Hi, we've got a good opening with a big toy retailer for next season: a toy quadcopter that looks like a stealth bomber, sold with its own 2.4 GHz hand controller, for children of eight and up. They want 100,000 sets a year. They reopen the price every spring, so we need to make the set for 13 dollars or less, packed, and still have somewhere to go at the next round.

The aircraft has to stay within 460 mm across, 350 mm long and 70 mm high, standing on the floor, and weigh no more than 105 g ready to fly. The ratings agreed for the box are 3.7 V, 22 W in the hover and 0.09 hours of flight on a charge. At 3.7 V and full throttle I want at least 1.4 times its own weight in lift, or children will call it weak. It flies indoors and in a calm, dry garden. It will hit walls, and it should survive a 1.5 m fall onto a hard floor. When it meets something edge-on, the body must touch first, with the blades at least 10 mm inside it. It charges from the USB lead we already buy: 5 V, with a 2.0 x 0.6 mm barrel plug.

The controller should feel like a games pad, be no wider than 165 mm, and run on AA cells that the family adds (up to 14.5 mm across and 50.5 mm long). A cell put in backwards must do no harm. Both battery covers must need a tool, and no fastener may come loose from them. We're a toy moulder with a hand assembly line. The toolroom can manage one side action in a mould, no more, and the line has no room for glue to cure.

The designer's answer:

**What 105 grams has to do**

I aim for an aircraft of about 94 g, so each of four rotors lifts 94 / 4 = 23.5 g in the hover. At full throttle the brief wants 1.4 x 94 = 132 g in all.

Flight loads are small; the fall governs. If a 1.5 m drop is stopped within 15 mm, the deceleration is about 100 g and the aircraft lands with 0.094 x 9.81 x 100 = 92 N. The structure has to bend and recover, since at this weight it can't be made stiff enough to resist.

**Rotors through the wing**

Rotors on open arms outside the wing are easy to mould, but then they are the first thing to hit a wall. Adding 79 mm rings on both sides uses 158 of the 460 mm and leaves a bomber only 302 mm across. I put the rotors in four 70 mm ducts through the wing instead, at 88 mm spacing fore and aft and 113 mm across, with the battery pod between them. The 60 mm propellers have 5 mm of air all round, and their tips stay about 16 mm inside the wing's edge at the nearest place.

The wing spans 410 mm and is 315 mm long. On its three legs the aircraft stands about 65 mm high, with the motor caps 15.5 mm off the floor. On legs 6 mm shorter the caps would touch after 9.5 mm, before the 15 mm stop is complete, and a stop that short takes 92 x 15 / 9.5 = 145 N.

**A wing that is also the bumper**

A moulded plastic skin would take sharper detail. Outside the pod, guard rings and slots the wing covers roughly 350 cm², so a single 0.8 mm polypropylene skin weighs 350 x 0.08 x 0.9 = 25 g before it has any depth or legs. That alone takes the aircraft past 105 g.

Expanded polypropylene beads at 30 g a litre give the whole wing, with cockpit, belly and legs, for 12 g. The plate is 6 mm thick. The mould parts in the middle of the plate, so its edges draft 2 degrees both ways.

Glue would need curing time, so the foam is squeezed 0.5 mm between the frame's flanges and four screwed clamps, and again under a belly cover.

**One frame, opened straight**

Pod skin, battery bay, guard rings, spokes, arms and motor holders are one polypropylene moulding. Separate arms would add joints at the places that take the knocks. Walls are mostly 0.8 mm and the flange is 1 mm. The cavity forms the pod's outside, the bay and the ducts from above and the core forms the bosses, grooves and motor bores from below, so there is no side action.

Three 1.9 mm spokes and one arm hold each motor. The spokes start low at the holder and rise to the ring, which keeps them under the blades. A motor and propeller weigh 5.3 g, so the fall loads each holder with a little over 5 N.

**Brushed motors, for the price**

Brushless motors last longer, but each needs a three-phase driver. At 13 dollars a set I choose brushed coreless motors, 8.5 x 20 mm, each switched by one transistor and driving its propeller directly.

At 14,500 rpm a volt the motor gives 60 / (2π x 14,500) = 0.66 mN m an ampere. I estimate that the hover takes 23,100 rpm, 1.24 mN m and 2 A. That is inside the 1.4 mN m continuous rating and puts 2² x 0.32 = 1.3 W into the coil. At the full 105 g it would be 1.24 x 105 / 94 = 1.39 mN m, which leaves next to nothing for the drag of the grilles that the ducts still need, so the motors' heat in a long hover has to be tested with those on. Full throttle takes about 3 A, or 2 mN m, which is above that rating and good only for bursts. The controller limits each motor to 4.6 A, and cuts all four if one stays there for 0.3 s. That doesn't end a long climb at 3 A, so it must also time full throttle.

Each motor goes up into its holder from below, and a screwed cap with cooling slits closes it in. The propellers are polypropylene, two of each hand, pressed on the 1 mm shafts.

**Energy and wiring**

The flight needs 22 W x 0.09 h = 1.98 Wh. A 650 mAh pouch cell holds 0.65 x 3.7 = 2.4 Wh, so 82 per cent of it is used. At 30C it gives 19.5 A, against 4 x 4.6 = 18.4 A with every motor at its limit.

The cell lies in the bay under a foam pad. The flight board hangs below the bay floor in four soft grommets, which keep rotor vibration from its motion sensor. Motor leads run under the arms to plugs beneath the board. A small board under the hatch carries the charge socket, charger and power switch, so the hatch stays shut for charging. Its leads have enough slack for the hatch to lift off. Each radio has a 31 mm wire aerial, a quarter wave at 2.4 GHz.

**A games pad on four AA cells**

The electronics run at 3.3 V. Three cells run down to 1 V each give 3 V, which is too little; four give 4 V, so a plain regulator will do. Lips in the bay stand 0.6 mm beyond the plus contacts, so the flat end of a reversed cell never touches.

The case is ABS, which is stiff and takes a gloss. It has a front, a rear and two grip panels, 148 mm wide in all. One board carries two bought self-centring stick units and all the switches. The only side action in the set is in the rear shell, for the two windows that take the battery door's tongues. The contacts are stamped from nickel-plated steel, which suits 300,000 bridges a year.

Both battery covers use a 2.2 mm screw with a 1.5 mm neck in a 1.7 mm hole. The neck turns freely and the thread can't fall out.

**On the line, and on the repair bench**

Motors and caps go into the frame first, then the flight board and its plugs. The wing is pushed on from below and clamped. Propellers, cell and hatch follow from above. In the controller, the pads and the finished board go into the front shell, the contacts go into the rear shell, and the two halves are screwed together. The set has 31 screws.

A propeller pulls off from above, once its grille is off. Changing a motor means taking the wing off, which is six screws.

**Check against the brief**

- Size: met, at 410 x 315 x 65 mm of 460 x 350 x 70; the controller is 148 mm wide, of 165.
- Mass: 94 g by estimate, to be confirmed on the scales. The grilles and broader feet come on top, with 105 - 94 = 11 g left for them, though the hover power allows only about 6.
- Supply: the voltage is met, by one 3.7 V cell; the hover power isn't yet. It is estimated at 5.4 A x 3.7 V = 20 W without the grilles and broader feet. It grows as the weight to the power 1.5, so at 105 g it would be 20 x (105 / 94)^1.5 = 23.6 W, and the grilles' drag adds to that. It has to be measured with them on and brought within the agreed 22 W before release. That allows 94 x (22 / 20)^(2/3) = 100 g at most, and less with the drag; if the grilles and feet can't be so light, the propellers must change. Even at 23.6 W, 0.09 hours takes 2.1 of the cell's 2.4 Wh; the time is to be tested, and hard flying shortens it.
- Lift: estimated at 147 g, or 1.56 times the weight, at 3.7 V, without the grilles and broader feet; to be tested with them. It sinks as the cell empties.
- Blades inside the body: met, about 16 mm at the nearest place. The ducts are open above and below, so a finger can still reach a blade. Each duct needs a grille above and below that stops a child's finger short of the blades; its gaps have to be worked out and its loss of lift tested, as only 147 - 132 = 15 g is in hand and each gram added to the aircraft takes 1.4 g of that.
- The fall: not met by this sum. All 92 N on one foot's flat, 6.7 mm across inside its rounded edge, is 2.6 MPa, and foam this light will dent. The motor caps are next to touch, 15.5 mm above the floor, which leaves room for the 15 mm stop but little more. The feet must be broad enough for the foam to stop the aircraft within those 15 mm, which at the full 105 g takes 92 x 105 / 94 = 103 N, and the frame must reach over the rear pair, as the 6 mm of foam they hang from would fold first. Both have to be worked out and drop-tested, and they add some weight. Falls on the back, nose or a wing tip, and hits on a wall, aren't shown either: the pod's skin and the foam have to be worked out for them, then tested.
- Charge lead: met, by a 2.0 x 0.6 mm socket in the hatch.
- AA cells: met. The bay is 59 mm wide for four cells of up to 58 mm together, and the springs take up the length.
- Reversed cell: met, by the 0.6 mm gap.
- Covers: each needs a screwdriver, and its 2.2 mm thread can't drop through the 1.7 mm hole. It is driven in that way, though, so its hold when pulled and turned has to be tested.
- One side action and no curing: met.
- Indoors and garden: not shown; control and radio range need flight tests in both.
- 13 dollars: not costed. Brushed motors, straight-pull moulds and the clamped wing serve it, but the packed set must be costed before release, with room for the next price round.

Two trade-offs remain. The motor brushes wear, and their life is still to be tested. With a stick pushed fully into a corner, its dome leaves a gap of about 3.5 mm at the window's far corner.

I have still to draw the grilles, the broader feet and the frame's reach over the rear pair: the model that follows has none of these, and I won't release it without all three.

design.py (build123d, millimetres) builds the pieces and their assembly, and ends with product, the parts list, where each made piece names the folder of its shop programs. Its other words: bodies: what moves as one, the first standing still; joins: how the copies of a body hold; joints: a tree, each at 0 in the pose drawn; holds_by: the pair that keeps a setting, or hand, or load; followers: pushed along until they touch; cables: drawn only; order: each copy with the way it comes from, and how far; show: about six seconds of the product at work; set: formed after fitting; beside: lies by the product; yearly: how many are made in a year; spec: the ratings, loads, sizes and flows of such a product; turn: leaves its place by turning; drives: what moves each axis; balances: it walks, flies, swims or balances. Part 1 of 3:

FILE: design.py
"""Foam flying-wing toy quadcopter with its 2.4 GHz handset."""

import math
from functools import cache

from build123d import *


DRAFT = 1
RIB_DRAFT = 0.6
SEAM = 0.2  # gap round a hatch or panel
SLIP = 0.3  # room round a key, and between foam and plastic
CRUSH, CRUSH_R, CRUSH_PLAY = 0.1, 0.2, 0.1  # crush ribs: how far they stand into what they grip, their radius, the play between them

# ---- Aircraft: x toward the tail, y toward the right wing, z = 0 on top of the wing ----
WING_HEIGHT = 46  # leaves the motor caps room for the 15 mm stop of a fall
ROTOR_X, ROTOR_Y = 44, 56.5
ROTORS = [(-ROTOR_X, -ROTOR_Y), (-ROTOR_X, ROTOR_Y), (ROTOR_X, ROTOR_Y), (ROTOR_X, -ROTOR_Y)]  # front left, front right, rear right, rear left
BLADE_ANGLES = [34, 48, 173, 26]

# Wing
WING_T, FOAM_DRAFT = 6, 2
NOSE_X, TRAILING_X, TAIL_X = -188.5, 92.5, 126.5
WING_OUTLINE = [(NOSE_X, 0), (69, 205), (96.5, 177.5), (102.5, 131), (68.5, 100), (TRAILING_X, 75)]
SWEEP = math.degrees(math.atan2(WING_OUTLINE[1][1], WING_OUTLINE[1][0] - NOSE_X))
WING_SLOT = [(-1, 93), (38.5, 123), (39, 144), (-10, 105)]
TIP_WINDOW = [(59.5, 147), (82.5, 137.5), (77.5, 168.5), (70.5, 177.5), (56.5, 166)]
SLOT_R, WINDOW_R = 1.5, 3.5
BEVEL_W, BEVEL_H = 2.5, 1.8
CHIN_L, EDGE_RELIEF_W, EDGE_RELIEF_H = 59, 6, 2.2
TAILPLANE_X, FLAP_X, FLAP_GROOVE = 109.5, 99, 1.8
PRONG_Y, PRONG_W, PRONG_POINT, PRONG_BEVEL = 57, 15, 7.5, 2.5
EXHAUST_Z = -WING_T / 2
EXHAUST = [(87, 11), (102, 12), (102.5, 13.3), (104.5, 13.4), (105.2, 12.6), (106, 13.6), (116, 13.9), (TAIL_X, 11.5)]  # x, radius
SADDLE_X, SADDLE_W, SADDLE_H = (90, 102.3), 9, 0.6  # the raised panel on the exhaust
BEAD_R, BEAD_W, BEAD_H = 45.5, 2, 0.6
BEADS = [(-ROTOR_X, 22, 39), (-ROTOR_X, 66, 83), (ROTOR_X, 99, 112), (ROTOR_X, 123, 157)]  # raised arcs round the rings: the ring's x, first and last angle
FAIRING_AT, FAIRING_PITCH, FAIRINGS = (-4.5, 142), 22.2, 3
FAIRING_L, FAIRING_R, FAIRING_SINK, FAIRING_YAW, MOUTH_LEAN = 21, 6.6, 1.4, -11, 35
LINE_W, LINE_DEPTH = 1, 0.6
EDGE_PANEL = [(-16.5, 140), (-14, 128), (-26.5, 119), (-28, 111.5), (-42, 101), (-59, 105)]
SMALL_PANEL_AT, SMALL_PANELS = (-12.5, 94), [(15, 11), (8.5, 5)]
LOUVRE_BAY = [(42.5, 122), (78, 108.5), (91, 120), (43.5, 140.5)]
LOUVRE = [(45, 123.5), (50.5, 121.5), (47.5, 125.5), (47.5, 135), (51, 135), (45, 137.5)]
LOUVRE_STEP, LOUVRES = (8.3, -3.3), 4
SIDE_BAR, SIDE_BAR_H = (31, 8, 1, 26.5), 2.8  # length, width, x, y
COCKPIT_END, COCKPIT_STEP, COCKPIT_BLEND, PANE_DEPTH = -58, 0.3, 8, 0.6
CANOPY_H, CANOPY_RIM, CANOPY_TAIL = 0.5, [(-127.5, 0), (-125, 8), (-118, 15.3), (-105, 21.5), (-82, 25.3)], [(-78, 18.5), (-67, 15)]
PANES = [[(-125, 2.5), (-113, 2.5), (-110, 7), (-104, 10.5), (-108, 18.5), (-118, 13.5)], [(-101, 11.5), (-85, 16.5), (-84, 22.5), (-104.5, 19.5)]]
BELLY = [(-130, 8, 1), (-112, 26, 11), (-85, 39, 19), (-50, 44, 22), (0, 44, 22), (35, 44, 22), (62, 44, 15.5), (80, 43, 6), (88, 40, 0.8)]  # x, half width, depth
BELLY_TOP, BELLY_Z = -5, -24.5
LEGS = [(44.5, 100.5), (44.5, -100.5), (-100, 0)]  # nose leg
FOOT_D, LEG_DRAFT = 10.5, 3
POCKET_X, POCKET_W = (-38, 40), 31
LEAD_WAY_L, LEAD_WAY_W, LEAD_WAY_Z = 96, 4, -13.5
HOLLOW_X, HOLLOW_W, HOLLOW_Z = (-88, -53), 26, -17  # lightens the belly under the pod's nose

# Frame: pod, guard rings, spokes, arms and motor holders in one moulding
WALL = 0.8
FUSELAGE = [(-135, -3, 10), (-128, 2.5, 14), (-120, 7.3, 19), (-105, 13, 24), (-88, 16, 25), (-69, 18, 24), (-44, 19.3, 23.5), (-23, 18.3, 23.5),
            (0, 16, 24), (28, 11.8, 26), (44, 9, 30), (58, 5.7, 35), (67, 2.4, 34), (75, -2.5, 30)]  # x, height, radius of the crown
POD_NOSE, POD_NOSE_W, POD_WAIST_X, POD_W, POD_TAIL, POD_BLEND = -105, 34.5, -63, 48, 71, 2
FLANGE_Z, FLANGE_T, FLANGE_D = -0.6, 1, 79
DUCT_D, LINING_T, LINING_Z = 70, 0.8, -4.5
LUG_R, LUG_W, LUG_FLANK, REAR_LUG_ANGLE = 42.5, 19, 45, 46
SWELL_R, SWELL_W, SWELL_FLANK = 41, 9, 68  # the flange widens over the outer spoke
MARK_R, MARK_D, PIN_MARK = 39.5, 1.6, 0.25
CLAMP_R, CLAMP_OUT, CLAMP_ARC, CLAMP_T = 37.2, 43, 30, 0.9  # radius of a wing clamp's screw and of its outer edge
POD_MARK_X = -69
HOLDER_D, HOLDER_TOP, HOLDER_Z, ROOF_T, ROOF_HOLE = 10.6, -4.5, -13, 1, 3
EAR_R, EAR_D, EAR_TOP, EAR_WEB = 8, 5, -8.5, 4.2
SPOKE_D, SPOKE_LOW, SPOKE_HIGH, SPOKE_KNEE, SPOKE_BEND = 1.9, -10.5, -3.3, 15, 10
ARM_W, ARM_TOP, APRON_W, APRON_R = 4.8, -4.8, 13, 34.3
DIP_AT, DIP_Z, DIP_R = 18, -7.2, 52  # the arm's top sags between ring and holder
HATCH_X, HATCH_W, LEDGE = (-39.5, 29), 36, 1.2
TAB_X, TAB_D, TAB_BORE, TAB_Z = 36.5, 9.6, 5.6, 5.6
NAIL_X, NAIL_L, NAIL_W = 41.5, 8, 11
JACK_X, JACK_HOLE = -23, 4.2
FLAP_KEY_X, FLAP_KEY_D, FLAP_KEY_NECK, FLAP_KEY_ROOT = 17, 9.6, 5.6, 24.5  # the power key, a tongue of the hatch
FLAP_KEY_SLOT, FLAP_KEY_LINE = 0.7, 0.15  # the slot is as wide as its steel needs
TONGUE_W, TONGUE_REACH, TONGUE_TOP, TONGUE_T = 6, 1.6, 18.1, 1
BAY_X, BAY_W, BAY_FLOOR, FENCE_H = (-34, 25.5), 32.4, -3.2, 5
BOSS_D, BOSS_Z, PILOT_D, CLEAR_D, TIP_ROOM = 3.6, -10.5, 1.3, 2, 0.5  # for 1.7 mm thread-forming screws
COVER_SCREWS = [(-33, 0), (TAB_X, 0)]

# Drive: coreless 8520 motor with a 1 mm shaft
MOTOR_D, MOTOR_L, BUSH_D, BUSH_H, SHAFT_D, SHAFT_OUT = 8.5, 20, 2.4, 0.8, 1, 6.3
COIL_D, COIL_SPAN = 7, (-17, -4)
MOTOR_Z, MOTOR_SEAT_L = HOLDER_TOP - ROOF_T, 2.8
CAP_D, CAP_Z, CAP_SEAT_D = 10.3, -30.5, 7
CAP_SLIT, CAP_SLIT_Z, CAP_RIB_R, CAP_RIB_T = 1.6, -19.5, 7, 0.8
CAP_BOSS_D, CAP_PILOT_D, EAR_HOLE_D = 3.4, 1.1, 1.6  # for a 1.4 mm thread-forming screw
CHIMNEY_R, STRIP_END, STRIP_T = 8.6, 34, 0.8  # way for the motor leads
CHEEK_AT, CHEEK_L, CHEEK_H, CHEEK_PLAY = 27.5, 7, 5.5, 0.2
BARB_L, BARB_Z, BARB_H = 3.4, (-11.5, -9.1), 0.6  # on each side of an arm, in the window of the cap's cheek
PROP_R, HUB_D, HUB_Z, HUB_PIT = 30, 4.2, (-3.6, 3.2), 1
HUB_BORE, HUB_FLATS = 1.2, 0.9  # three flats in the bore grip the shaft
PROP_PITCH, ROOT_ANGLE = 26, 30
CHORDS = [(1.2, 3.2), (4, 5.2), (8, 7.4), (13, 8.8), (18.5, 9.2), (24, 8.4), (27.5, 6.5), (29.3, 4.2), (PROP_R, 1.8)]  # radius, chord
BLADE = [(r, chord, min(ROOT_ANGLE, math.degrees(math.atan2(PROP_PITCH, math.tau * r)))) for r, chord in CHORDS]
BLADE_T, BLADE_EDGE = 0.9, 0.6  # thick enough to fill

# Electrics of the aircraft
FLIGHT_X, FLIGHT_W, FLIGHT_T, FLIGHT_TOP = (-28, 28), 29, 0.8, -8
FLIGHT_Z = FLIGHT_TOP - FLIGHT_T
FLIGHT_HOLES = [(x, y) for x in (-12, 12) for y in (-10.5, 10.5)]
DAMPER_BORE, DAMPER_D, DAMPER_H, DAMPER_SQUEEZE, FLIGHT_HOLE_D = 3, 5.6, 2.4, 0.3, 4  # grommet: height and squeeze of each flange
DAMPER_SEAT_D, DAMPER_SEAT_Z, SPIGOT_Z = 5.2, FLIGHT_TOP + DAMPER_H - DAMPER_SQUEEZE, FLIGHT_Z - DAMPER_H + DAMPER_SQUEEZE
MOTOR_SOCKET_AT, LAMP_X, BELLY_LAMP_TOP = (23.2, 5.8), 15.5, 16.5
CRAFT_LAMPS = [(-LAMP_X, 0), (LAMP_X, 0)]
CRAFT_AERIAL, AERIAL_L, AERIAL_D = (12.3, -1.4), 31, 0.8  # a quarter wave at 2.4 GHz
# Side-entry sockets: width, back and mouth from the origin, height, pitch, how far the plug stands out
PICO_LOCK, SH, PH = (8, -3.5, 4.2, 2, 2, 1.5), (5, -1.7, 2.6, 2.9, 1, 2), (5.9, -1.35, 6.25, 4.8, 2, 2)
SOCKET_WALL, SOCKET_FLOOR = 0.35, 1.5
XT30_W, XT30_T, XT30_PITCH, XT30_HALF, XT30_NOSE = 10.2, 5.2, 5, 10, 5  # XT30U pair: each half's length when mated, and the plug's nose
CELL_L, CELL_W, CELL_T, CELL_X = 42, 25, 8, 4  # 802540 pouch with its protection board
CELL_Y = (CELL_W - BAY_W) / 2 + SLIP
FENCE_Y = CELL_Y + CELL_W / 2 + SLIP
CELL_SOCKET = (-1, (FENCE_Y + LINING_T + BAY_W / 2) / 2, BAY_FLOOR + XT30_W / 2)  # the mated pair lies beside the cell, and lifts out on its leads
POWER_PADS, HATCH_PADS = [(17.6, 12), (22, 12)], [(-21 - 2 * k, -12.4) for k in range(3)]  # plus and minus; plus, minus and key
MOTOR_LEAD_D, CELL_LEAD_D, HATCH_LEAD_D, HANDSET_LEAD_D = 1.1, 1.8, 0.8, 1  # AWG 24, 20, 28 and 26
PAD_L, PAD_W, PAD_CORNER, PAD_T, PAD_SQUEEZE = CELL_L - 2, CELL_W - 1, 1, 3, 0.8
PAD_RIBS, PAD_RIB_X = (-13, -7, 7), (-14, 20)
CHARGE_X, CHARGE_W, CHARGE_T, CHARGE_Z = (-33, 21.5), 9, 1, 9
CHARGE_TOP = CHARGE_Z + CHARGE_T
CHARGE_HOLES, CHARGE_SOCKET = [(-17.8, 0), (8.8, 0)], (-29.4, -0.6)
JACK_W, JACK_H, JACK_D, JACK_TOP, JACK_BORE, JACK_PIN = 5, 6.5, 3.9, 8, 2.2, 0.6  # for a 2.0 x 0.6 barrel plug
CHIP_KEY_W, CHIP_KEY_H, CHIP_KEY_LID, CHIP_KEY_STEM, CHIP_KEY_TOP, CHIP_KEY_GAP = 5.1, 1.2, 0.2, 2, 2, 0.05
COVER_X, COVER_W, COVER_T, COVER_RIM, WING_SQUEEZE = (-42, 44), 36, 0.8, 2, 0.5
CLAMP_Z = WING_SQUEEZE - WING_T
POST_D, POST_BORE, POST_FLOOR = 5.2, 3.6, 1

# Switches, lamps and power button; heights from the board
LATCH_W, LATCH_H, LATCH_STEM, LATCH_TOP, LATCH_TRAVEL = 5.8, 6, (2.4, 2), 11.5, 1.5
TACT_W, TACT_H, TACT_STEM, TACT_TOP, TACT_TRAVEL = 6, 3.6, 3.5, 15, 0.25
SIDE_W, SIDE_AXIS, SIDE_STEM_L, SIDE_REACH = 7, 4, 5.75, 8.35  # PTS645Vx83; reach: from its signal pins to the stem's tip
LAMP_D, LAMP_SPACER_D, LAMP_BULB, LAMP_TOP = 3, 4, 5.1, 17.5
POWER_D, POWER_H, POWER_SKIRT, POWER_GRIP = 8.8, 6.6, 4.2, 2.5
POWER_FLANGE_D, POWER_FLANGE_T = 10.6, 0.9
BUTTON_RIB_L, SHOULDER_PRESS = 1, 0.03  # light grips, which spare the thin sockets: the case keeps these buttons on
PLUG_GRIP = 0.04
CAP_SCREW, SMALL_SCREW, BOARD_SCREW, CRAFT_SCREW, CASE_SCREW = (1.4, 9), (1.4, 4), (1.4, 5), (1.7, 6), (2.2, 8)  # thread-forming: diameter, length
SUNK_HEAD_D, WASHER_HEAD = 4.2, (5, 0.4)
# Captive screws of the two battery covers: the thread is wider than the cover's hole, and the neck is long enough for it to back right out
HATCH_SCREW, DOOR_SCREW_SIZE, NECK_D, CAPTIVE_THREAD, CAPTIVE_HOLE_D, TAB_FLOOR = (2.2, 10), (2.2, 10.7), 1.5, 4.4, 1.7, 1

# ---- Handset: x to the right, y away from the pilot, z = 0 where the shells meet ----
HANDSET_AT, HANDSET_TURN = (222, 334), -45
CASE_WALL, REAR_WALL, FRONT_H, REAR_H, CASE_DRAFT = 2, 2.4, 14, 20, 1.5  # depths
LIP_T, LIP_H, LIP_PLAY = 1.2, 1.5, 0.2
CASE = [((0, 37.3), (0, 33)), ((14, 37.3), (13, 33)), ((28, 37.3), (26, 33)), ((41, 37.2), (37, 32)), ((52, 36), (45.5, 29.5)), ((60.5, 31), (51.5, 25)),
        ((66.5, 22.3), (55, 18)), ((70.3, 11), (57, 9)), ((72.8, -2.7), (58.3, -1)), ((74, -17.7), (59.3, -11)), ((74, -32.7), (60, -21)), ((73, -47.7), (60, -30)),
        ((71, -59.3), (59.5, -36)), ((67.3, -66), (58.5, -39)), ((61.2, -69), (56.5, -40)), ((54, -66), (54, -38.5)), ((48.2, -57.7), (51, -34.5)),
        ((42.7, -47.7), (47, -29)), ((37.5, -41), (41.5, -25)), ((30, -37.6), (33, -22.8)), ((16, -37.3), (17, -22.3)), ((0, -37.3), (0, -22.3))]  # rim, and edge of the flat face
CASE_CURVE = [(0, 0), (0.02, 0.25), (0.1, 0.51), (0.28, 0.75), (0.58, 0.92), (1, 1)]  # share of the way from rim to face, share of the height
GRIP_SEAM = [(76, 5.8), (70, 6), (63.5, 5), (58, 1), (54.3, -6.5), (52, -15.5), (48.5, -24), (42.5, -31), (33, -37.5), (28, -40.5)]
BROW, BROW_Z = [(26, 40), (12.5, 21)], 12.6
STICK_X, STICK_Y, PIVOT_Z, STICK_TILT = 41.5, 16, 3, 25
STICKS = [(-STICK_X, STICK_Y), (STICK_X, STICK_Y)]
BEZEL = [(9.5, 34, 16), (16, 27, 10)]  # z, width, corner radius
WINDOW_W, WINDOW_CORNER = 24, 8
DOME_R, DOME_T, DOME_GAP = 16, 1.2, 0.4
DOME_ANGLE = 74  # the rim clears the pins that stand through the board, with the stick in a corner
COLLAR_D, COLLAR_TOP, THUMB_D, THUMB_TOP, DIMPLE_D, DIMPLE_DEPTH, TEETH, TOOTH_H = 10.2, 17.3, 8.2, 27, 4.6, 3, 16, 1.5
GIMBAL_W, GIMBAL_H, GIMBAL_BALL, POT, YOKE_D, YOKE_L = 16, 11, 5.5, (9, 3), 8, 13
LEVER_D, LEVER_FLATS, LEVER_FLATS_L, LEVER_TOP = 4, 3, 6.5, 13.5
LEVER_GRIP = 5  # the cap's socket clears the stick unit's top, with the stick in a corner
DPADS = [(-19.5, -7.5), (19.5, -7.5)]
DISC_D, DISC_TOP, DISC_BEVEL = 25.5, 15.2, 45
ARROW, ARROW_R, ARROW_TOP, CENTRE_KEY_D = [(5.8, -4.8), (12, 0), (5.8, 4.8)], 0.7, 16, 6.6
ROCKER_D, ROCKER_T, ROCKER_GAP, KEY_R = 24, 1.2, 0.8, 8.3
PIVOT_D, PIVOT_GAP, ROCKER_FLOAT = 2, 0.1, 0.15  # the centre post ends nearer the board than a switch travels
POWER_AT, POWER_WELL_D = (0, 13.5), 12.5
LAMP_AT, LAMP_WELL_D, SOUND_SLOT = (0, 2), 5.6, (2.8, 1.2, 5.8)  # slot: length, width, y
LOOP_X, LOOP_W, LOOP_Y, LOOP_T, LOOP_DEPTH = 21.7, 17.5, 43.8, 1.5, 11
SHOULDER_AT, SHOULDER_ANGLE = (47, 36.9), 8
SHOULDER_W, SHOULDER_Z, SHOULDER_OUT, SHOULDER_L, SHOULDER_WALL = 10.5, (-12.5, -0.6), 1.1, 5.4, 1.2
SHOULDER_EAR_W, SHOULDER_EAR_Z, SHOULDER_EAR_T = 13.5, (-3.6, -1), 1

# Inside of the handset
RADIO_T = 1.6
RADIO_TOP = PIVOT_Z - 6.5
RADIO_Z = RADIO_TOP - RADIO_T
RADIO_OUTLINE = [(40, 32.6), (51, 31.1), (57, 24), (57, 0), (46, -22)]
RADIO_HOLES = [(-22, 19), (22, 19), (-46, -4), (46, -4), (0, -17.5)]
RADIO_SOCKET, RADIO_AERIAL = (-35, 1.5), (-4, 24)
TAB_NOTCH_W, TAB_NOTCH_Y = 8, 22.8
CASE_SCREWS, GRIP_SCREWS = [(62, 13), (38, -27.5)], [(63, -8), (60, -50)]
CASE_BOSS_D, CASE_PILOT_D, CASE_CLEAR_D, CASE_PILOT_TOP = 4.6, 1.6, 2.5, 10.6  # for 2.2 mm thread-forming screws
WELL_D, WELL_BORE, WELL_FLOOR = 7.2, 4.6, 1.6
AA_D, AA_L, AA_NUB, AA_PITCH = 14.3, 50.3, 1.2, 14.7  # IEC LR6, 49.5 to 50.5 long and up to 14.5 across
AA_PLACES = [((k - 1.5) * AA_PITCH, (-1) ** k) for k in range(4)]  # x, and the way the plus pole points
CONTACT_T, CONTACT_H, CONTACT_GAP, CONTACT_R, CONTACT_NOTCH = 0.3, 16.4, 2, 0.8, (4.8, 2)
PIP_D, PIP_H = 2, 1.2  # the plus contact, and the seat of the minus spring
COIL_WIRE, COIL_OUTER, COIL_TURNS, COIL_FREE, COIL_FITTED = 0.5, 5.5, 3.5, 8.8, 4.6  # 1.45 N a mm: 6.1 N as drawn, 4.5 N on a cell of 49.2
BOX_Y, BOX_WALL, BOX_FLOOR, BOX_Z, DOOR_T = -2.5, 1.6, -9.6, -28.1, 1.8
BOX_W, BOX_L = 4 * AA_PITCH + 0.2, AA_L + 2 * CONTACT_T + PIP_H + COIL_FITTED
BOX_NEAR, BOX_FAR = BOX_Y - BOX_L / 2, BOX_Y + BOX_L / 2
DOOR_FAR, DOOR_LEDGE, DOOR_SCREW, DOOR_SCREW_SUNK = 32.5, 1, (0, 29.3), 0.1
DOOR_NOTCH_X, DOOR_NOTCH_W, DOOR_NOTCH_L, DOOR_NOTCH_DEPTH = 11, 10, 2, 0.9
DOOR_TONGUE_W, DOOR_TONGUE_T, DOOR_TONGUE_L = 4, 1.4, 1.5
DOOR_RIB_PITCH, DOOR_RIB_T, CELL_PLAY = 28, 1.2, 0.5
LUG_TAB_W, LUG_TAB_HOLE, LUG_TAB_R, LUG_TAB_PLAY = 3, 1.2, 0.2, 0.1
BRIDGE_TAB, TERMINAL_TAB = 1.8, 3.6  # the part of a tab that is bent over the bay's wall
SLOT_W, SLOT_LIP, LIP_FRONT, BRIDGE_LIP_H = 1, 1.2, 2.1, 10.5
SIGN_L, SIGN_W, SIGN_DEPTH, SIGN_Y = 6, 1.2, 0.3, 17


def rise(angle):
    return math.tan(math.radians(angle))


def polar(r, angle):
    return r * math.cos(math.radians(angle)), r * math.sin(math.radians(angle))


def middle(span):
    return (span[0] + span[1]) / 2


def length(span):
    return span[1] - span[0]


def left_and_right(places):
    return [(side * x, y) for x, y in places for side in (-1, 1)]


def outline(points, corner=0):
    """A face that looks up, whichever way round its corners run."""
    face = Face(Wire.make_polygon(points))
    face = face if face.normal_at().Z > 0 else Face(Wire.make_polygon(points[::-1]))
    return face.fillet_2d(corner, face.vertices()) if corner else face


def post(d, root, tip, draft=RIB_DRAFT):
    """A drafted boss or core pin along z, d across at its tip."""
    high = abs(tip - root)
    return Solid.make_cone(d / 2 + high * rise(draft), d / 2, high, Plane((0, 0, root), x_dir=(1, 0, 0), z_dir=(0, 0, tip - root)))


def slab(xs, ys, root, tip, corner=0, draft=RIB_DRAFT):
    """A drafted rib or pocket along z that spans xs and ys at its tip."""
    rims = []
    for z, more in ((root, abs(tip - root) * rise(draft)), (tip, 0)):
        (x0, x1), (y0, y1) = [(min(span) - more, max(span) + more) for span in (xs, ys)]
        rims.append(outline([(x0, y0, z), (x1, y0, z), (x1, y1, z), (x0, y1, z)], corner and corner + more).outer_wire())
    return Solid.make_loft(rims, ruled=True)


def ribbed_bore(profile, ribs):
    """The section of a bore that grips profile on crush ribs; ribs lists the profile's reach and its angle for each."""
    with BuildSketch() as bore:
        add(profile)
        offset(amount=CRUSH_PLAY)
        with Locations(*[polar(reach - CRUSH + CRUSH_R, angle) for reach, angle in ribs]):
            Circle(CRUSH_R, mode=Mode.SUBTRACT)
    return bore.sketch


def across(width, centre=0):
    return centre - width / 2, centre + width / 2


def grown(span, more):
    return span[0] - more, span[1] + more


# ---- Aircraft ----
ROTOR_PLACES = [Location((x, y, 0), (0, 0, 0 if y > 0 else 180)) for x, y in ROTORS]  # +y points outboard
LUG_PLACES = [Location((x, y, 0), (0, 0, math.copysign(90 + SWEEP if x < 0 else REAR_LUG_ANGLE, y))) for x, y in ROTORS]
SWELL_PLACES = [place * Location((0, 0, 0), (0, 0, 90)) for place in ROTOR_PLACES]
CLAMP_PLACES = [*SWELL_PLACES[:2], *LUG_PLACES[2:]]  # the rear pair, which the legs keep from the outer spokes
SPOKE_ANGLES = (0, 90, 180)


@cache
def fuselage(under=0.0):
    """The hump of cockpit and pod, or the surface that lies so far under it."""
    keel, sections = -8, []
    for x, high, crown in FUSELAGE:
        high, crown = high - under, crown - 1.2 * under
        half = math.sqrt(2 * crown * (high - keel))
        ends = (x, -half, keel), (x, half, keel)
        sections.append(Wire([Edge.make_bezier(ends[0], (x, 0, 2 * high - keel), ends[1]), Edge.make_line(ends[1], ends[0])]))
    return Solid.make_loft(sections)


def crown_height(x):
    (x0, z0, _), (x1, z1, _) = next(pair for pair in zip(FUSELAGE, FUSELAGE[1:]) if pair[1][0] >= x)
    return z0 + (z1 - z0) * (x - x0) / (x1 - x0)


@cache
def frame_plan(more=0.0):
    with BuildSketch() as plan:
        with Locations((POD_WAIST_X, 0)):
            Ellipse(POD_WAIST_X - POD_NOSE + more, POD_NOSE_W / 2 + more)
        add(outline([(POD_WAIST_X - more, -POD_W / 2 - more), (ROTOR_X, -POD_W / 2 - more), (ROTOR_X, POD_W / 2 + more), (POD_WAIST_X - more, POD_W / 2 + more)]))
        with Locations((POD_TAIL - POD_W / 2, 0)):
            Circle(POD_W / 2 + more)
        with Locations(*ROTORS):
            Circle(FLANGE_D / 2 + more)
        fillet(plan.vertices().filter_by_position(Axis.X, POD_WAIST_X - 1, POD_WAIST_X + 1), POD_BLEND - more)
        root = DUCT_D / 2 - 1
        for places, reach, width, angle in ((LUG_PLACES, LUG_R, LUG_W, LUG_FLANK), (SWELL_PLACES, SWELL_R, SWELL_W, SWELL_FLANK)):
            flank = (reach - root) * rise(angle)
            with Locations(*places):
                add(outline([(root, -width / 2 - flank - more), (reach + more, -width / 2), (reach + more, width / 2), (root, width / 2 + flank + more)]))
    return plan.sketch


def hatch_plan(more=0.0):
    with BuildSketch() as plan:
        with Locations((middle(HATCH_X), 0)):
            RectangleRounded(length(HATCH_X) + 2 * more, HATCH_W + 2 * more, 0.6 + more)
    return plan.sketch


def tab_plan(more=0.0, nail=False):
    with BuildSketch() as plan:
        with Locations((TAB_X, 0)):
            Circle(TAB_D / 2 + more)
            Rectangle(TAB_X - BAY_X[1] + more, TAB_D - 1.5 + 2 * more, align=(Align.MAX, Align.CENTER))
        if nail:
            with Locations((NAIL_X, 0)):
                SlotOverall(NAIL_W + 2 * more, NAIL_L + 2 * more, rotation=90)
    return plan.sketch


def prism(plan, z0, z1, taper=0):
    with BuildPart() as solid:
        extrude(plan.moved(Location((0, 0, z0))), amount=abs(z1 - z0), dir=(0, 0, z1 - z0), taper=taper)
    return solid.part


def duct(more=0.0, low=LINING_Z):
    """The air's way through one guard ring; it widens upward."""
    return post(DUCT_D + 2 * more + 2 * (low - LINING_Z) * rise(DRAFT), 25, low, DRAFT)


def spoke_line(start):
    return [(start, SPOKE_LOW), (SPOKE_KNEE, SPOKE_LOW), (DUCT_D / 2 + 0.3, SPOKE_HIGH)]


def fairing():
    """One dummy intake: a blister whose mouth is cut parallel to the leading edge."""
    with BuildPart() as blister:
        with BuildSketch(Plane.XY.offset(-FAIRING_SINK).rotated((0, 0, FAIRING_YAW))):
            Ellipse(FAIRING_L, FAIRING_R)
            split(bisect_by=Plane.XZ)
        revolve(axis=Axis((0, 0, -FAIRING_SINK), (*polar(1, FAIRING_YAW), 0)))
        split(bisect_by=Plane.XY.offset(-1))
        split(bisect_by=Plane(origin=(0, 0, 0), z_dir=(*polar(1, SWEEP - 90), -rise(MOUTH_LEAN))))
    return blister.part


def sector(inner, outer, first, last):
    """Part of a ring, between two angles."""
    with BuildSketch() as part:
        Circle(outer)
        Circle(inner, mode=Mode.SUBTRACT)
        add(outline([(0, 0), polar(2 * outer, first), polar(2 * outer, last)]), mode=Mode.INTERSECT)
    return part.sketch


def cockpit():
    """The foam hump, blended into the wing, with the raised frame of its canopy and four sunk panes."""
    with BuildSketch() as canopy:
        with BuildLine():
            rim = Spline(*[(x, -y) for x, y in CANOPY_RIM[:0:-1]], *CANOPY_RIM)
            Polyline(rim @ 1, *CANOPY_TAIL, *[(x, -y) for x, y in CANOPY_TAIL[::-1]], rim @ 0)
        make_face()
    with BuildPart() as hump:
        add(fuselage(COCKPIT_STEP + CANOPY_H))
        add(slab((NOSE_X, 0), across(4 * POD_W), -WING_T, 0, 0, 0))
        split(bisect_by=Plane.XY.offset(-2))
        split(bisect_by=Plane.YZ.offset(COCKPIT_END), keep=Keep.BOTTOM)
        fillet(hump.edges().filter_by(GeomType.BSPLINE).filter_by_position(Axis.Z, -0.01, 0.01), COCKPIT_BLEND)
        add(prism(outline([(NOSE_X + 2 * WING_T, 0), (0, -3 * POD_W / 2), (0, 3 * POD_W / 2)]), -2, 25), mode=Mode.INTERSECT)
        add(fuselage(COCKPIT_STEP) & prism(canopy.sketch, -1, 25))
        for pane in PANES:
            for side in (-1, 1):
                add(prism(outline([(x, side * y) for x, y in pane], 0.8), 0.5, 25) - fuselage(COCKPIT_STEP + PANE_DEPTH), mode=Mode.SUBTRACT)
    return hump.part


def make_wing():
    with BuildPart() as half:
        # plate with slot and tip window, drafted both ways from the middle
        plate = outline([*WING_OUTLINE, (TRAILING_X, -20), (NOSE_X, -20)])
        extrude(plate.moved(Location((0, 0, -WING_T / 2))), amount=WING_T / 2, both=True, taper=FOAM_DRAFT)
        trailing = half.edges().group_by(Axis.Z)[-1].filter_by(lambda e: e.center().X > WING_OUTLINE[1][0] and e.center().Y > 0 and e.length > 10)
        chamfer(trailing, BEVEL_H, BEVEL_W)
        for opening, corner in ((WING_SLOT, SLOT_R), (TIP_WINDOW, WINDOW_R)):
            extrude(outline(opening, corner).moved(Location((0, 0, -WING_T / 2))), amount=WING_T, both=True, taper=-FOAM_DRAFT, mode=Mode.SUBTRACT)
        # the leading edge is thinned from below, behind the chin
        with BuildSketch(Plane((NOSE_X, 0, -WING_T), x_dir=(*polar(1, SWEEP + 90), 0), z_dir=(*polar(1, SWEEP), 0)).offset(CHIN_L)):
            add(outline([(1, EDGE_RELIEF_H), (-EDGE_RELIEF_W, 0), (-EDGE_RELIEF_W, -1), (1, -1)]))
        extrude(amount=2 * -NOSE_X, mode=Mode.SUBTRACT)
        # tailplane with its flap groove, and the prong
        with BuildSketch(Plane.XZ):
            add(outline([(TRAILING_X - 4, -WING_T), (TAILPLANE_X, -WING_T), (TAILPLANE_X, 0), (FLAP_X + 0.5, 0), (FLAP_X, -FLAP_GROOVE), (TRAILING_X - 4, -FLAP_GROOVE)]))
        extrude(amount=-PRONG_Y)
        inner, outer = across(PRONG_W, PRONG_Y)
        prong = outline([(TRAILING_X - 8, inner), (TAIL_X - PRONG_POINT, inner), (TAIL_X, PRONG_Y), (TAIL_X - PRONG_POINT, outer), (TRAILING_X - 8, outer)])
        extrude(prong.moved(Location((0, 0, -PRONG_BEVEL))), amount=PRONG_BEVEL, taper=45)
        extrude(prong.moved(Location((0, 0, -PRONG_BEVEL))), amount=2 * PRONG_BEVEL - WING_T)
        extrude(prong.moved(Location((0, 0, PRONG_BEVEL - WING_T))), amount=PRONG_BEVEL, dir=(0, 0, -1), taper=45)
        # panel lines, louvres, intakes and the bar beside the pod
        with BuildSketch():
            with BuildLine():
                Polyline(*EDGE_PANEL)
                offset(amount=LINE_W / 2, side=Side.BOTH)
            make_face()
            with Locations(Location(SMALL_PANEL_AT, SWEEP - 90)):
                for size in SMALL_PANELS:
                    Rectangle(*size)
                    Rectangle(size[0] - 2 * LINE_W, size[1] - 2 * LINE_W, mode=Mode.SUBTRACT)
            add(outline(LOUVRE_BAY))
            with Locations(*[(k * LOUVRE_STEP[0], k * LOUVRE_STEP[1]) for k in range(LOUVRES)]):
                add(outline(LOUVRE), mode=Mode.SUBTRACT)
        extrude(amount=LINE_DEPTH, both=True, mode=Mode.SUBTRACT)
        with Locations(*[Vector(FAIRING_AT) + Vector(polar(k * FAIRING_PITCH, SWEEP - 1.5)) for k in range(FAIRINGS)]):
            add(fairing())
        with BuildSketch(Plane.XY.offset(-1)):
            with Locations(SIDE_BAR[2:]):
                RectangleRounded(*SIDE_BAR[:2], 3)
        extrude(amount=SIDE_BAR_H + 1, taper=20)
        for x, first, last in BEADS:
            with BuildSketch(Plane((x, ROTOR_Y, 0))):
                add(sector(*across(BEAD_W, BEAD_R), first, last))
            extrude(amount=BEAD_H, taper=20)
        split(bisect_by=Plane.XZ, keep=Keep.BOTTOM)
    with BuildPart() as belly:
        for x, half_width, depth in BELLY:
            with BuildSketch(Plane.YZ.offset(x).shift_origin((x, 0, BELLY_TOP))):
                Ellipse(half_width, depth)
                split(bisect_by=Plane.XZ)
        loft()
        split(bisect_by=Plane.XY.offset(BELLY_Z))
    with BuildPart() as wing:
        add([half.part, half.part.mirror(Plane.XZ)])
        add([cockpit(), belly.part])
        with BuildSketch(Plane.XY.offset(EXHAUST_Z)):
            with BuildLine():
                Polyline((EXHAUST[0][0], 0), (EXHAUST[0][0] + 2, EXHAUST[0][1]), *EXHAUST[1:-2])
                ThreePointArc(*EXHAUST[-3:])
                Polyline(EXHAUST[-1], (TAIL_X, 0), (EXHAUST[0][0], 0))
            make_face()
        revolve(axis=Axis((0, 0, EXHAUST_Z), (1, 0, 0)))
        saddle = Solid.make_cone(EXHAUST[0][1] + SADDLE_H, EXHAUST[1][1] + SADDLE_H, length(SADDLE_X), Plane((SADDLE_X[0], 0, EXHAUST_Z), z_dir=(1, 0, 0)))
        add(saddle & slab(grown(SADDLE_X, 1), across(SADDLE_W), 0, EXHAUST[2][1], 0, FOAM_DRAFT))
        with Locations(*LEGS):
            add(post(FOOT_D, -WING_T + 1, -WING_HEIGHT, LEG_DRAFT))
        fillet(wing.edges().group_by(Axis.Z)[0], 2)
        # seat of the frame, ducts, and the room for the electrics
        add(prism(frame_plan(SLIP), FLANGE_Z, 25), mode=Mode.SUBTRACT)
        with Locations(*ROTORS):
            add(post(DUCT_D + 2 * (LINING_T + SLIP), -WING_HEIGHT, -WING_T / 2, DRAFT), mode=Mode.SUBTRACT)
            add(post(DUCT_D + 2 * (LINING_T + SLIP), 1, -WING_T / 2, DRAFT), mode=Mode.SUBTRACT)
        with Locations(*CLAMP_PLACES):
            for root in (1, -WING_T - 1):
                add(slab((DUCT_D / 2 - 2, CLAMP_R + CAP_BOSS_D / 2 + SLIP), across(CAP_BOSS_D + 2 * SLIP), root, -WING_T / 2, 1, DRAFT), mode=Mode.SUBTRACT)
        add(slab(HOLLOW_X, across(HOLLOW_W), 1, HOLLOW_Z, 5, FOAM_DRAFT), mode=Mode.SUBTRACT)
        add(bay_room(), mode=Mode.SUBTRACT)
        add(slab(across(LEAD_WAY_L), across(POCKET_W), 1, LEAD_WAY_Z, 3, DRAFT), mode=Mode.SUBTRACT)
        add(slab(POCKET_X, across(POCKET_W - 1), -WING_HEIGHT, LEAD_WAY_Z, 3, DRAFT), mode=Mode.SUBTRACT)
        for x in (-ROTOR_X, ROTOR_X):
            add(slab(across(LEAD_WAY_W, x), across(ROTOR_Y), 1, LEAD_WAY_Z + 0.5, 0, DRAFT), mode=Mode.SUBTRACT)
        add(slab(grown(COVER_X, SLIP), across(COVER_W + 2 * SLIP), -WING_HEIGHT, BELLY_Z + COVER_T - WING_SQUEEZE, 5, DRAFT), mode=Mode.SUBTRACT)
    return wing.part


def bay_room(more=0.0):
    """What the battery bay takes up in the foam."""
    return slab(grown(BAY_X, LINING_T + SLIP + more), across(BAY_W + 2 * (LINING_T + SLIP + more)), 1, BAY_FLOOR - LINING_T - SLIP, 2, DRAFT)


def make_wing_clamp():
    """Holds the foam up against a ring's flange; its lip lies in the duct's hole and clocks it. The origin is on the rotor's axis."""
    inner = DUCT_D / 2 + 0.1
    with BuildPart() as clamp:
        with BuildSketch(Plane.XY.offset(CLAMP_Z)):
            add(sector(inner, CLAMP_OUT, *across(CLAMP_ARC)))
            fillet(vertices().group_by(SortBy.DISTANCE)[-1], 2.5)
            with Locations((CLAMP_R, 0)):
                Circle(EAR_HOLE_D / 2, mode=Mode.SUBTRACT)
        extrude(amount=-CLAMP_T)
        with BuildSketch(Plane.XY.offset(CLAMP_Z)):
            add(sector(inner, inner + LINING_T, *across(CLAMP_ARC)))
            Rectangle(2 * CLAMP_OUT, CAP_BOSS_D + 2 * SLIP, mode=Mode.SUBTRACT)
        extrude(amount=LINING_Z - CLAMP_Z - SEAM)
    return clamp.part


def arm_dip(more=0.0):
    """The hollow in an arm's top, or the surface that lies so far under it."""
    return Solid.make_cylinder(DIP_R + more, 2 * ARM_W, Plane((-ARM_W, -DIP_AT, DIP_Z + DIP_R), x_dir=(0, 0, 1), z_dir=(1, 0, 0)))


def arm_channel():
    """The groove under an arm in which the motor's leads lie."""
    return slab(across(ARM_W - 2 * LINING_T), (-DUCT_D / 2 - 3, -HOLDER_D / 2), HOLDER_Z - 1, ARM_TOP - LINING_T, 0, DRAFT) - arm_dip(LINING_T)


def motor_seat(z, way):
    """The end of a bore that takes one end of the motor, between four crush ribs."""
    with BuildSketch() as can:
        Circle(MOTOR_D / 2)
    return prism(ribbed_bore(can.sketch, [(MOTOR_D / 2, 45 + 90 * k) for k in range(4)]), z, z + way * MOTOR_SEAT_L)


def throat():
    """The duct below its lining; one of its sixteen flats is the face of the apron."""
    with BuildPart() as way:
        with BuildSketch(Plane.XY.offset(LINING_Z)):
            RegularPolygon(APRON_R, 16, major_radius=False, rotation=180 / 16)
        extrude(amount=HOLDER_Z - LINING_Z, taper=DRAFT)
    return way.part


def lining():
    """The collar that lines a duct, still solid, with the apron from which the arm springs."""
    with BuildPart() as collar:
        add(duct(LINING_T, HOLDER_Z))
        apron = slab(across(APRON_W - 4), (-DUCT_D, -DUCT_D / 4), LINING_Z, HOLDER_Z, 0, 15)
        add(slab(across(2 * DUCT_D), across(2 * DUCT_D), FLANGE_Z + 0.5, LINING_Z, 0, 0) + apron, mode=Mode.INTERSECT)
        add(throat(), mode=Mode.SUBTRACT)
    return collar.part


@cache
def rotor_guard():
    """The spokes, arm and motor holder inside one ring; +y points outboard."""
    with BuildPart() as guard:
        add(post(HOLDER_D, HOLDER_Z, HOLDER_TOP, DRAFT))
        fillet(guard.edges().sort_by(Axis.Z)[-1], 0.5)
        with Locations((0, EAR_R)):
            add(post(EAR_D, HOLDER_Z, EAR_TOP, DRAFT))
        add(slab(across(EAR_WEB), (MOTOR_D / 2 - 1, EAR_R), HOLDER_Z, EAR_TOP, 0, DRAFT))
        add(slab(across(ARM_W), (-DUCT_D / 2 - 0.4, -2), HOLDER_Z, ARM_TOP, 0, DRAFT) - arm_dip())
        with BuildSketch(Plane.XZ.offset(CHEEK_AT)):
            flank, tip = ARM_W / 2, ARM_W / 2 + BARB_H
            barb = [(flank, BARB_Z[0]), (tip, BARB_Z[1] - 0.5), (tip, BARB_Z[1])]
            add(outline(barb + [(-x, z) for x, z in barb[::-1]]))
        extrude(amount=BARB_L / 2, both=True)
        for angle in SPOKE_ANGLES:
            upright = Plane.XZ.rotated((0, 0, angle))
            with BuildLine(upright) as path:
                FilletPolyline(*spoke_line(MOTOR_D / 2), radius=SPOKE_BEND)
            with BuildSketch(Plane(path.line @ 0, z_dir=path.line % 0)):
                Circle(SPOKE_D / 2)
            sweep(path=path.line)
        add(motor_seat(MOTOR_Z, -1), mode=Mode.SUBTRACT)
        add(post(MOTOR_D + 2 * CRUSH_PLAY, HOLDER_Z - 1, MOTOR_Z - MOTOR_SEAT_L, DRAFT), mode=Mode.SUBTRACT)
        add(post(ROOF_HOLE, MOTOR_Z - 1, HOLDER_TOP + 1), mode=Mode.SUBTRACT)
        with Locations((0, EAR_R)):
            add(post(EAR_HOLE_D, HOLDER_Z - 1, EAR_TOP + 1), mode=Mode.SUBTRACT)
    return guard.part


def make_frame():
    underside = BAY_FLOOR - LINING_T
    with BuildPart() as room:
        add(fuselage(WALL))
        tongue_way = slab((HATCH_X[0] - 5, BAY_X[0] - LINING_T - 1.2), across(TONGUE_W + 2 * SLIP), 0, 26)
        add(prism(hatch_plan(SEAM + LEDGE), 1, 25) - fuselage(2 * WALL) - tongue_way, mode=Mode.SUBTRACT)
        add(prism(tab_plan(SEAM + LINING_T, nail=True), TAB_Z - LINING_T, 15, -DRAFT), mode=Mode.SUBTRACT)
        with Locations(*ROTORS):
            add(duct(LINING_T), mode=Mode.SUBTRACT)
    with BuildPart() as frame:
        # pod and flange
        add(fuselage())
        add(prism(frame_plan(), FLANGE_Z, 25), mode=Mode.INTERSECT)
        add(prism(frame_plan(), FLANGE_Z, FLANGE_Z + FLANGE_T))
        add(room.part, mode=Mode.SUBTRACT)
        # battery bay under the hatch
        add(slab(grown(BAY_X, LINING_T), across(BAY_W + 2 * LINING_T), 25, underside, 2) & fuselage(1.5 * WALL))
        add(prism(hatch_plan(SEAM), 1, 25) - fuselage(WALL + 0.05), mode=Mode.SUBTRACT)
        add(prism(tab_plan(SEAM, nail=True), TAB_Z, 15, -DRAFT), mode=Mode.SUBTRACT)
        add(slab(BAY_X, across(BAY_W), 25, BAY_FLOOR, 1), mode=Mode.SUBTRACT)
        # fences round the cell and its plug, and the floor's openings for the leads
        stop, root, top = CELL_X - CELL_L / 2 - SLIP, BAY_FLOOR - 0.5, BAY_FLOOR + FENCE_H
        for ys in ((-BAY_W / 2 - 0.4, 3 - BAY_W / 2), (FENCE_Y - 3, FENCE_Y + LINING_T / 2)):
            add(slab((stop - LINING_T, stop), ys, root, top))
        add(slab((stop - LINING_T / 2, BAY_X[1] + 0.4), (FENCE_Y, FENCE_Y + LINING_T), root, top))
        for x in across(2 * (XT30_HALF + SLIP) + LINING_T, CELL_SOCKET[0]):
            add(slab(across(LINING_T, x), (FENCE_Y + LINING_T / 2, BAY_W / 2 + 0.4), root, BAY_FLOOR + 1.2))
        add(floor_openings(), mode=Mode.SUBTRACT)
        # bosses for the board, the belly cover and the hatch
        with Locations(*FLIGHT_HOLES):
            add(post(DAMPER_SEAT_D, underside + 0.4, DAMPER_SEAT_Z))
            add(post(DAMPER_BORE - 0.1, DAMPER_SEAT_Z, SPIGOT_Z))  # the screw seats on this spigot, which sets the grommet's squeeze
            add(post(CAP_PILOT_D, SPIGOT_Z - 1, SPIGOT_Z + BOARD_SCREW[1] + TIP_ROOM, 0.3), mode=Mode.SUBTRACT)
        with Locations(COVER_SCREWS[0]):
            add(post(BOSS_D, underside + 0.4, BOSS_Z))
        with Locations(COVER_SCREWS[1]):
            tip = TAB_Z + TAB_FLOOR - HATCH_SCREW[1]
            add(post(CASE_BOSS_D - 0.2, TAB_Z - 0.4, tip - 1))
            add(post(BOSS_D, tip, BOSS_Z))
            add(post(CASE_CLEAR_D, TAB_Z + 1, tip + CAPTIVE_THREAD), mode=Mode.SUBTRACT)
            add(post(CASE_PILOT_D, TAB_Z, tip - TIP_ROOM), mode=Mode.SUBTRACT)
        with Locations(*COVER_SCREWS):
            add(post(PILOT_D, BOSS_Z - 1, BOSS_Z - POST_FLOOR + CRAFT_SCREW[1] + TIP_ROOM), mode=Mode.SUBTRACT)
        # ducts with their guards, and the bosses that locate the rings in the foam and take its clamps
        with Locations(*ROTOR_PLACES):
            add(lining())
            add(duct(), mode=Mode.SUBTRACT)
            add(rotor_guard())
            add(arm_channel(), mode=Mode.SUBTRACT)
        with Locations(*[place * Location((CLAMP_R, 0)) for place in CLAMP_PLACES]):
            add(post(CAP_BOSS_D, FLANGE_Z + 0.2, CLAMP_Z))
            add(post(CAP_PILOT_D, CLAMP_Z - 1, FLANGE_Z, 0.3), mode=Mode.SUBTRACT)
        with Locations(*[place * Location((MARK_R, 0)) for place in LUG_PLACES]):
            add(post(MARK_D, 1, FLANGE_Z + FLANGE_T - PIN_MARK), mode=Mode.SUBTRACT)
        with Locations((POD_MARK_X, 0)):
            add(post(MARK_D, 25, crown_height(POD_MARK_X) - PIN_MARK / 2), mode=Mode.SUBTRACT)
    return frame.part


def floor_openings():
    """Where the cell's socket and the hatch's plug come up into the bay on their leads."""
    places = (((BAY_X[1] - XT30_W - 3 * SEAM, BAY_X[1] - SEAM), across(XT30_T + 2 * SEAM, CELL_SOCKET[1])),
              ((HATCH_PADS[-1][0] - 3, HATCH_PADS[0][0] + 2), across(5, HATCH_PADS[0][1])))
    return [slab(xs, ys, BAY_FLOOR + 0.1, BAY_FLOOR - LINING_T - 0.1, 0.4) for xs, ys in places]


def flap_key_plan(more=0.0):
    with BuildSketch() as plan:
        with Locations((FLAP_KEY_X, 0)):
            Circle(FLAP_KEY_D / 2 + more)
            Rectangle(FLAP_KEY_ROOT - FLAP_KEY_X, FLAP_KEY_NECK + 2 * more, align=(Align.MIN, Align.CENTER))
    return plan.sketch

def make_hatch():
    pad_top = BAY_FLOOR + CELL_T + PAD_T - PAD_SQUEEZE
    with BuildPart() as fittings:
        # ribs that bear on the cell's foam pad, which spreads their load and leaves the cell room to swell
        for y in PAD_RIBS:
            add(slab(PAD_RIB_X, across(LINING_T, y), 20, pad_top, 0, 0.5))
        # bosses for the charge board, the nub over its switch, and the web that carries the screw's tab
        for x, y in CHARGE_HOLES:
            with Locations((x, y)):
                add(post(CAP_BOSS_D - 0.4, 20, CHARGE_TOP))
                add(post(CAP_PILOT_D, CHARGE_Z, crown_height(x) - WALL - 0.2, 0.3), mode=Mode.SUBTRACT)
        with Locations((FLAP_KEY_X, 0)):
            add(post(CHIP_KEY_STEM - 0.4, 20, CHARGE_TOP + CHIP_KEY_TOP + CHIP_KEY_GAP))
        add(slab((HATCH_X[1] - 0.5, TAB_X), across(LINING_T), 20, TAB_Z + 2, 0, 0.5))
        with Locations((TAB_X, 0)):
            add(post(TAB_BORE + 2 * WALL, 15, TAB_Z, DRAFT))
        add(fuselage(WALL / 2), mode=Mode.INTERSECT)
    with BuildPart() as hatch:
        add(fuselage() - fuselage(WALL))
        add(prism(hatch_plan() + tab_plan(), 1, 25), mode=Mode.INTERSECT)
        add(fittings.part)
        with Locations((TAB_X, 0)):
            add(post(TAB_BORE, 15, TAB_Z + TAB_FLOOR, DRAFT), mode=Mode.SUBTRACT)
            add(post(CAPTIVE_HOLE_D, 15, TAB_Z - 1), mode=Mode.SUBTRACT)
        # tongue under the pod's edge
        add(slab((HATCH_X[0] + 0.05, HATCH_X[0] + 1.3), across(TONGUE_W), crown_height(HATCH_X[0]) - WALL / 2, TONGUE_TOP - TONGUE_T, 0, 0))
        add(slab((HATCH_X[0] - SEAM - TONGUE_REACH, HATCH_X[0] + 1), across(TONGUE_W), TONGUE_TOP, TONGUE_TOP - TONGUE_T, 0, 0))
        # hole for the charge socket; the slot that frees the power key, and the line that closes its ring
        with Locations((JACK_X, 0)):
            add(post(JACK_HOLE, 25, CHARGE_TOP), mode=Mode.SUBTRACT)
        add(prism(flap_key_plan(FLAP_KEY_SLOT) - flap_key_plan(), CHARGE_TOP, 25), mode=Mode.SUBTRACT)
        line = sector(FLAP_KEY_D / 2 + 0.1, FLAP_KEY_D / 2 + FLAP_KEY_SLOT - 0.1, -45, 45).moved(Location((FLAP_KEY_X, 0)))
        add(prism(line, CHARGE_TOP, 25) - fuselage(FLAP_KEY_LINE), mode=Mode.SUBTRACT)
    return hatch.part


def cheek_window():
    """The opening in both cheeks of a cap, into which the arm's barbs snap."""
    inner = ARM_W / 2 + CHEEK_PLAY
    return [slab((side * (inner - 0.1), side * (inner + STRIP_T + 0.5)), across(BARB_L + 2 * SLIP, -CHEEK_AT), HOLDER_Z - STRIP_T - 1, BARB_Z[1] + 0.05, 0, DRAFT) for side in (-1, 1)]


def cap_room():
    """What the motor and its leads take up in a cap."""
    seat = MOTOR_Z - MOTOR_L
    lead_way = slab(across(ARM_W - 2 * LINING_T), (LINING_T - CHIMNEY_R, 0), HOLDER_Z + 0.1, CAP_Z + LINING_T, 0, 0.5)
    bore = post(MOTOR_D + 2 * CRUSH_PLAY, HOLDER_Z + 0.1, seat + MOTOR_SEAT_L, 0.5) + motor_seat(seat, 1)
    return bore + post(CAP_SEAT_D, seat + 1, CAP_Z + LINING_T) + lead_way


def make_motor_cap():
    with BuildPart() as cap:
        add(post(CAP_D, HOLDER_Z, CAP_Z, 0.5))
        add(slab(across(ARM_W), (-CHIMNEY_R, 0), HOLDER_Z, CAP_Z, 1, 0.5))
        with Locations((0, EAR_R)):
            add(post(CAP_BOSS_D, HOLDER_Z, CAP_SLIT_Z + 0.5))
        add(slab(across(CAP_BOSS_D - 0.4), (MOTOR_D / 2, EAR_R), HOLDER_Z, CAP_SLIT_Z + 1))
        # cooling slits, each between two ribs
        with PolarLocations(0, 3, SPOKE_ANGLES[0], 270):
            for side in (-1, 1):
                add(slab((MOTOR_D / 2, CAP_RIB_R), across(CAP_RIB_T, side * (CAP_SLIT / 2 + CAP_RIB_T + 0.2)), HOLDER_Z, CAP_Z, 0, 0.5))
        # the strip that closes the arm's channel, and the cheeks that clock the cap and snap onto the arm
        add(slab(across(ARM_W), (-STRIP_END, -MOTOR_D / 2), HOLDER_Z, HOLDER_Z - STRIP_T, 0, 0))
        add(slab(across(ARM_W + 2 * (STRIP_T + CHEEK_PLAY)), across(CHEEK_L, -CHEEK_AT), HOLDER_Z - STRIP_T, HOLDER_Z + CHEEK_H))
        add(slab(across(ARM_W + 2 * CHEEK_PLAY), across(2 * CHEEK_L, -CHEEK_AT), HOLDER_Z + CHEEK_H + 1, HOLDER_Z), mode=Mode.SUBTRACT)
        add(cheek_window(), mode=Mode.SUBTRACT)
        add(cap_room(), mode=Mode.SUBTRACT)
        with PolarLocations(0, 3, SPOKE_ANGLES[0], 270):
            add(slab((CAP_SEAT_D / 2 - 0.5, CAP_RIB_R), across(CAP_SLIT), CAP_Z - 1, CAP_SLIT_Z), mode=Mode.SUBTRACT)
        with Locations((0, EAR_R)):
            add(post(CAP_PILOT_D, HOLDER_Z + 1, EAR_TOP - CAP_SCREW[1] - TIP_ROOM, 0.3), mode=Mode.SUBTRACT)
    return cap.part


def propeller(hand):
    """Two flat-bottomed blades; hand is 1 to turn anticlockwise from above, -1 clockwise."""
    with BuildPart() as blade:
        for r, chord, angle in BLADE:
            y, z = polar(chord / 2, angle)
            low, crest = -BLADE_EDGE / 2, BLADE_T / math.cos(math.radians(angle)) - BLADE_EDGE / 2
            with BuildSketch(Plane.YZ.offset(r)):
                with BuildLine():
                    Polyline((-y, -hand * z - low), (-y, -hand * z + low), (y, hand * z + low), (y, hand * z - low))
                    ThreePointArc((y, hand * z - low), (0, crest), (-y, -hand * z - low))
                make_face()
        loft()
    with BuildPart() as prop:
        with BuildSketch():
            Circle(HUB_D / 2)
        extrude(amount=HUB_Z[1], taper=DRAFT)
        fillet(prop.edges().sort_by(Axis.Z)[-1], HUB_D / 3)
        add(post(HUB_D - 2 * -HUB_Z[0] * rise(DRAFT), 0, HUB_Z[0], DRAFT))
        with PolarLocations(0, 2):
            add(blade.part)
        add(post(HUB_FLATS - 0.1, HUB_Z[0] - 0.1, HUB_Z[0] + 0.5, 45), mode=Mode.SUBTRACT)
        with BuildSketch(Plane.XY.offset(MOTOR_Z + SHAFT_OUT)):
            Circle(HUB_BORE / 2)
            RegularPolygon(HUB_FLATS / 2, 3, major_radius=False, mode=Mode.INTERSECT)
        extrude(amount=-SHAFT_OUT, mode=Mode.SUBTRACT)
        add(post(HUB_PIT, HUB_Z[1] + 0.1, HUB_Z[1] - HUB_PIT, DRAFT), mode=Mode.SUBTRACT)
    return prop.part


def make_propeller_cw():
    return propeller(-1)


def make_propeller_ccw():
    return propeller(1)


def make_belly_cover():
    inside = BELLY_Z + COVER_T
    with BuildPart() as cover:
        add(slab(COVER_X, across(COVER_W), inside, BELLY_Z, 5, 3))
        rim_x, rim_w = grown(POCKET_X, -SLIP), POCKET_W - 1 - 2 * SLIP
        add(slab(rim_x, across(rim_w), inside, inside + COVER_RIM, 3, DRAFT))
        add(slab(grown(rim_x, -LINING_T - 0.1), across(rim_w - 2 * LINING_T - 0.2), inside + COVER_RIM + 1, inside, 2, DRAFT), mode=Mode.SUBTRACT)
        with Locations(*COVER_SCREWS):
            add(post(POST_D, inside, BOSS_Z))
            add(post(POST_BORE, BELLY_Z - 1, BOSS_Z - POST_FLOOR), mode=Mode.SUBTRACT)
            add(post(CLEAR_D, BOSS_Z - 3, BOSS_Z + 1), mode=Mode.SUBTRACT)
        with Locations(*CRAFT_LAMPS):
            add(post(LAMP_D + 4 * SLIP, BELLY_Z - 1, inside + 0.5), mode=Mode.SUBTRACT)
        with BuildSketch(Plane.XY.offset(BELLY_Z)):
            with GridLocations(4, 1, 5, 1):
                SlotOverall(14, 1.5, rotation=90)
        extrude(amount=COVER_T, mode=Mode.SUBTRACT)
    return cover.part


def make_flight_board():
    with BuildPart() as board:
        with BuildSketch():
            with Locations((middle(FLIGHT_X), 0)):
                RectangleRounded(length(FLIGHT_X), FLIGHT_W, 2)
            with Locations(*FLIGHT_HOLES):
                Circle(FLIGHT_HOLE_D / 2, mode=Mode.SUBTRACT)
        extrude(amount=FLIGHT_T)
    return board.part


def make_charge_board():
    with BuildPart() as board:
        with BuildSketch():
            with Locations((middle(CHARGE_X), 0)):
                RectangleRounded(length(CHARGE_X), CHARGE_W, 1.5)
            with Locations(*CHARGE_HOLES):
                Circle(EAR_HOLE_D / 2, mode=Mode.SUBTRACT)
        extrude(amount=CHARGE_T)
    return board.part


def make_cell_pad():
    with BuildPart() as pad:
        with BuildSketch():
            RectangleRounded(PAD_L, PAD_W, PAD_CORNER)
        extrude(amount=PAD_T)
    return pad.part


# ---- Handset ----
def case_curve(share=0.0, inset=0.0, z=0.0):
    """A contour of the case, that share of the way from its rim to its flat face, and set in by inset."""
    pairs = [(Vector(rim), Vector(face)) for rim, face in CASE]
    pairs += [(Vector(-rim.X, rim.Y), Vector(-face.X, face.Y)) for rim, face in pairs[-2:0:-1]]
    pairs = pairs[:1] + pairs[:0:-1]
    points, run = [], [0]
    for k, (rim, face) in enumerate(pairs):
        before, after = pairs[k - 1][0], pairs[(k + 1) % len(pairs)][0]
        along = ((after - rim).normalized() + (rim - before).normalized()).normalized()
        points.append(rim + (face - rim) * share + Vector(-along.Y, along.X) * inset + Vector(0, 0, z))
        run.append(run[-1] + (after - rim).length)
    return Wire([Edge.make_spline(points, periodic=True, parameters=run)])


@cache
def case_body(side, under=0.0):
    """The front (side 1) or rear (-1) half as a solid, or the room that lies so far under its skin."""
    base = 0 if not under else LIP_H + LIP_PLAY if side > 0 else -LIP_H
    high = (FRONT_H if side > 0 else REAR_H) - under - base
    contours = [case_curve(share, (under + part * high * rise(CASE_DRAFT)) * (1 - share) + under * share / 4, side * (base + part * high)) for share, part in CASE_CURVE]
    return Solid.make_loft(contours)


def case_prism(inset, z0, z1):
    return Solid.extrude(Face(case_curve(0, inset, z0)), (0, 0, z1 - z0))


def rebate():
    """The step in the front's rim that takes the rear shell's lip."""
    return case_prism(LIP_T, 0, LIP_H + LIP_PLAY)


def grip_zone(more):
    """All that lies outboard of the right grip's seam, which leans inboard by the draft."""
    with BuildSketch() as zone:
        with BuildLine():
            seam = Spline(*[(x - more * math.sqrt(0.5), y + more * math.sqrt(0.5)) for x, y in GRIP_SEAM])
            Polyline(seam @ 1, (GRIP_SEAM[-1][0], -100), (100, -100), (100, GRIP_SEAM[0][1]), seam @ 0)
        make_face()
    lean = Vector(-rise(DRAFT), rise(DRAFT), 1)
    return Solid.extrude(zone.face().moved(Location(lean * -5)), lean * 50)


def arrows(more=0.0):
    with BuildSketch() as keys:
        with PolarLocations(0, 4):
            add(outline(ARROW, ARROW_R))
        Circle(CENTRE_KEY_D / 2)
        if more:
            offset(amount=more)
    return keys.sketch


def brow(more=0.0):
    (x0, y0), (x1, y1) = BROW
    return outline([(x0 + more, y0), (x1 + more / 2, y1 - more), (-x1 - more / 2, y1 - more), (-x0 - more, y0)], 3 + more)


def dome_room(more=0.0):
    return [Solid.make_sphere(DOME_R + DOME_GAP + more).moved(Location((x, y, PIVOT_Z))) for x, y in STICKS]
